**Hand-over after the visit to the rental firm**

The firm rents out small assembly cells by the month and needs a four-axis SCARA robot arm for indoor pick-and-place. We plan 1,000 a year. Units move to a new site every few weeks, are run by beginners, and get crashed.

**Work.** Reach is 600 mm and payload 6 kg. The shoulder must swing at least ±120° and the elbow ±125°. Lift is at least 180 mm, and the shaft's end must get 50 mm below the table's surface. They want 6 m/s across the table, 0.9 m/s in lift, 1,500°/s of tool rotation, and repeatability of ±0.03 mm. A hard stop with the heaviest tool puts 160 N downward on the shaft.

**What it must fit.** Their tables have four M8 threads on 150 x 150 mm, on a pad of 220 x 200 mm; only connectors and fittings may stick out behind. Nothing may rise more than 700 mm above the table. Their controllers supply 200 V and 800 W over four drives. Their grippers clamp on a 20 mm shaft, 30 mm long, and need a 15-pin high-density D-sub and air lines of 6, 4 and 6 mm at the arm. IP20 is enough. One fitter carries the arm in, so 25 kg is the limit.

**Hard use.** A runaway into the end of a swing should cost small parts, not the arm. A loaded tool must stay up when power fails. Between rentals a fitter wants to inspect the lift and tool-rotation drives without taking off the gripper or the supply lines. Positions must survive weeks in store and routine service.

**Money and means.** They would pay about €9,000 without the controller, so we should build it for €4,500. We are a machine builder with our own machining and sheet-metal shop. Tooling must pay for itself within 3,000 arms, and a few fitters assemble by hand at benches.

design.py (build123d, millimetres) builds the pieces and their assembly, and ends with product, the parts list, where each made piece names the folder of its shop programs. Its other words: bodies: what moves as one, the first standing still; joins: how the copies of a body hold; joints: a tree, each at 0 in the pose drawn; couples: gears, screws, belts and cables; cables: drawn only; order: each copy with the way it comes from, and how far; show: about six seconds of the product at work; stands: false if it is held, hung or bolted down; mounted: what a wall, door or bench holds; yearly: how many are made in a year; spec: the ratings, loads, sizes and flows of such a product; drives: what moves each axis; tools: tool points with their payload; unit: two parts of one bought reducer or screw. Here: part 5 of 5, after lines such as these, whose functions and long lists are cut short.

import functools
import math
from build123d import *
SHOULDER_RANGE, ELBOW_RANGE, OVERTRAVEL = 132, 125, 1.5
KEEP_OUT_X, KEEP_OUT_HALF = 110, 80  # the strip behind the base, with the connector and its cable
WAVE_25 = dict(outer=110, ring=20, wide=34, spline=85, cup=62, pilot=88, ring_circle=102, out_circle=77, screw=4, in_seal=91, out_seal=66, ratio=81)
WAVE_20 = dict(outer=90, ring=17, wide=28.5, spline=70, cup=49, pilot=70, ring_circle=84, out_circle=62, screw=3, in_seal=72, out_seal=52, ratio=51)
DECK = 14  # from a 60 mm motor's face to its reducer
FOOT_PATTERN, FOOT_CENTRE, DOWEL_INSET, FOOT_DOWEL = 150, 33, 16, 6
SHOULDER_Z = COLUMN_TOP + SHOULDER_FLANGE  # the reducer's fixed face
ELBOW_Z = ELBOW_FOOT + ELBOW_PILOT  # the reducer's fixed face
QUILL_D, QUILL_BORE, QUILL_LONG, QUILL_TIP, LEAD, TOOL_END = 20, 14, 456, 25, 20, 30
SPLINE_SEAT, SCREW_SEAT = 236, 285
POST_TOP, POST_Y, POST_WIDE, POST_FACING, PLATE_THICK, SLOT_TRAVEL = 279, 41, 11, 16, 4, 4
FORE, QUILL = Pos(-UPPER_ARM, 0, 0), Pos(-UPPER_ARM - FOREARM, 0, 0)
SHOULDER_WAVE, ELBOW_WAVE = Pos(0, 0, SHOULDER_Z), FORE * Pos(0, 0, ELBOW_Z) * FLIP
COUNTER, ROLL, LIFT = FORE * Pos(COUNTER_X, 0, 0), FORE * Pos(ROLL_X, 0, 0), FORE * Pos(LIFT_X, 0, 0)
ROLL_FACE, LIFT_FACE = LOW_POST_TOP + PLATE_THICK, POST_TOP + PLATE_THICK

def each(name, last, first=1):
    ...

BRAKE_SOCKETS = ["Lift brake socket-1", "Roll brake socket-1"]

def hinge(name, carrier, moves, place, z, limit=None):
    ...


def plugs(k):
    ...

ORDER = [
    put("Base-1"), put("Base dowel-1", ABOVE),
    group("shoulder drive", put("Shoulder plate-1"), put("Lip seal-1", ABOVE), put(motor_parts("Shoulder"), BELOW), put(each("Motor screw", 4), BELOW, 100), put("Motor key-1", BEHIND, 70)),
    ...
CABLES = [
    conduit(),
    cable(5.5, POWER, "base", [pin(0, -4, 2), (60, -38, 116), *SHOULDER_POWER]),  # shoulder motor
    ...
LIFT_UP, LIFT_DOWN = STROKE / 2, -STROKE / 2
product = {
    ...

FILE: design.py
    "joins": [["Lip seal-1", "Shoulder plate-1", "press"], ["Cell-1", "Cell clip-1", "clamp"], ["Nut cap-1", "Nut ring-2", "press"],
              *([copy, "Quill-1", "clamp"] for copy in each("Stop collar", 2)), *([copy, "Quill-1", "press"] for copy in each("Bumper", 2)),
              ["Base dowel-1", "Base-1", "press"], ["Shoulder dowel-1", "Inner link-1", "press"], ["Elbow dowel-1", "Inner link-1", "press"], ["Elbow dowel-2", "Forearm body-1", "press"],
              *([copy, "Brake hanger-1", "press"] for copy in each("Hanger dowel", 2)),
              ["Earth stud-1", "Rear plate-1", "press"], *([copy, "User panel-1", "press"] for copy in ("Earth stud-2", *each("Clinch nut", 7, 4))),
              *([copy, "Battery tray-1", "press"] for copy in each("Standoff", 4) + each("Clinch nut", 3) + each("Clinch nut", 9, 8)),
              *([f"{arm} buffer-{k}", f"{arm} buffer screw-{k}", "press"] for arm, k in (("Link", 1), ("Keel", 1), ("Keel", 2))),
              *([copy, f"{end} conduit fitting-1", "press"] for k, end in enumerate(("Base", "Arm"), 1) for copy in (f"Harness wrap-{k}", f"{end} bend sleeve-1")),
              *([f"Cable tie-{k}", f"Panel stand-{(k + 1) // 2}", "snap"] for k in (1, 2, 3, 4)), ["Lift brake socket-1", "Lift plate-1", "snap"], ["Roll brake socket-1", "Panel stand-2", "snap"],
              # The inserts are knurled, and pressed in hot so that the plastic flows round them
              *([copy, "Cover-1", "press"] for copy in each("Cover insert", 4)),
              # Each plug and cube is pushed in and then held by its own latch
              *([copy, "Connector housing-1", "press"] for copy in each("Power cube", 2) + each("Signal cube", 2)),
              *([plug, socket_, "press"] for plug, socket_ in zip(each("Lead plug", 4), (*BRAKE_SOCKETS, "Lamp-1", "Release button-1"))),
              *([plug, f"{axis} {part}-1", "press"] for k, axis in enumerate(("Shoulder", "Elbow", "Lift", "Roll"), 1) for plug, part in zip(plugs(k), ("stator", "encoder")))],
    # The ranges are the controller's. The buffers meet their stops 1.5 degrees beyond them, and the quill's bumpers 19 above and 37 below.
    # Folded and swung past 110 degrees, the arm would bring the quill into the strip where the connector's cable runs: the controller is delivered with the keep-out of "spec" set.
    "joints": [hinge("shoulder", "base", "link", SHOULDER_WAVE, SHOULDER_Z + 12, SHOULDER_RANGE), hinge("elbow", "link", "forearm", FORE, ELBOW_Z - 9.5, ELBOW_RANGE),
               hinge("roll", "forearm", "spline nut", QUILL, SPLINE_SEAT, 360),
               {"name": "lift", "type": "slide", "on": "spline nut", "moves": "quill", "at": [QUILL.position.X, 0, SPLINE_SEAT], "axis": [0, 0, 1], "range": [LIFT_DOWN, LIFT_UP]},
               hinge("shoulder rotor", "base", "shoulder rotor", SHOULDER_WAVE, SHOULDER_Z - 2 * DECK), hinge("elbow rotor", "forearm", "elbow rotor", FORE, ELBOW_Z + 2 * DECK),
               hinge("screw nut", "forearm", "screw nut", QUILL, SCREW_SEAT + 10), hinge("lift rotor", "forearm", "lift rotor", LIFT, LIFT_FACE + 10),
               hinge("countershaft", "forearm", "countershaft", COUNTER, POST_TOP), hinge("roll rotor", "forearm", "roll rotor", ROLL, ROLL_FACE + 10)],
    "couples": [{"follows": "shoulder rotor", "drive": "shoulder", "ratio": WAVE_25["ratio"], "between": ["Shoulder wave generator-1", "Shoulder circular spline-1"], "unit": True},
                {"follows": "elbow rotor", "drive": "elbow", "ratio": -WAVE_20["ratio"], "between": ["Elbow wave generator-1", "Elbow circular spline-1"], "unit": True},
                {"follows": "screw nut", "drive": "lift", "ratio": -360 / LEAD, "between": ["Screw nut-1", "Quill-1"], "unit": True},
                {"follows": "lift rotor", "drive": "screw nut", "between": ["Lift pulley-1", "Screw pulley-1"], "belt": "Lift belt-1"},
                {"follows": "countershaft", "drive": "roll", "between": ["Counter pinion-1", "Spline pulley-1"], "belt": "Spline belt-1"},
                {"follows": "roll rotor", "drive": "countershaft", "between": ["Roll pulley-1", "Counter pulley-1"], "belt": "Roll belt-1"}],
    # Without power, 66 N of quill and payload turn the lift motor with 0.16 N m and the countershaft with 0.06; each has a brake of 0.6.
    "drives": [{"joint": "shoulder", "by": ["Shoulder stator-1", "Shoulder rotor-1"], "rated": 70, "peak": 178, "speed": 375},  # 1.27 N m x 81 x 0.68; the peak is the reducer's
               {"joint": "elbow", "by": ["Elbow stator-1", "Elbow rotor-1"], "rated": 21, "peak": 63, "speed": 600},  # 0.64 and 1.91 N m x 51 x 0.65; the reducer bears 73
               {"joint": "lift", "by": ["Lift stator-1", "Lift rotor-1"], "rated": 110, "peak": 330, "speed": 1100, "brake": True, "with": "roll"},  # 0.32 and 0.95 N m x 1.3 x 0.85 on the 20 mm lead
               {"joint": "roll", "by": ["Roll stator-1", "Roll rotor-1"], "rated": 3.6, "peak": 7.2, "speed": 2000, "brake": True}],  # 0.32 N m x 12.6 x 0.9; the peak is the spline belt's
    "tools": [{"on": "Quill-1", "at": [QUILL.position.X, 0, QUILL_TIP], "payload_kg": 6}],
    "cables": CABLES,
    "order": ORDER,
    "show": [{"move": {"shoulder": -55, "elbow": -70, "lift": 95}, "seconds": 1}, {"move": {"lift": -15}, "seconds": 0.5}, {"move": {"lift": 95}, "seconds": 0.5},
             {"move": {"shoulder": 80, "elbow": 75, "roll": 180}, "seconds": 1.5}, {"move": {"lift": -15, "roll": 360}, "seconds": 0.8}, {"move": {"lift": 95}, "seconds": 0.5},
             {"move": {"shoulder": 0, "elbow": 0, "roll": 0, "lift": 0}, "seconds": 1.2}],
    "stands": False,
    "mounted": ["Base-1"],
    "spec": {"grams": 19500,
             "volts": 200, "watts": 800, "ip": 20, "mates": [["Base-1", f"holes {FOOT_PATTERN}"]],
             "keep_out": {"tool": "Quill-1", "x_over": KEEP_OUT_X, "y_within": [-KEEP_OUT_HALF, KEEP_OUT_HALF]},
             "loads": [{"on": "Quill-1", "newtons": 160, "way": [0, 0, -1], "at": [QUILL.position.X, 0, QUILL_TIP]}]}}
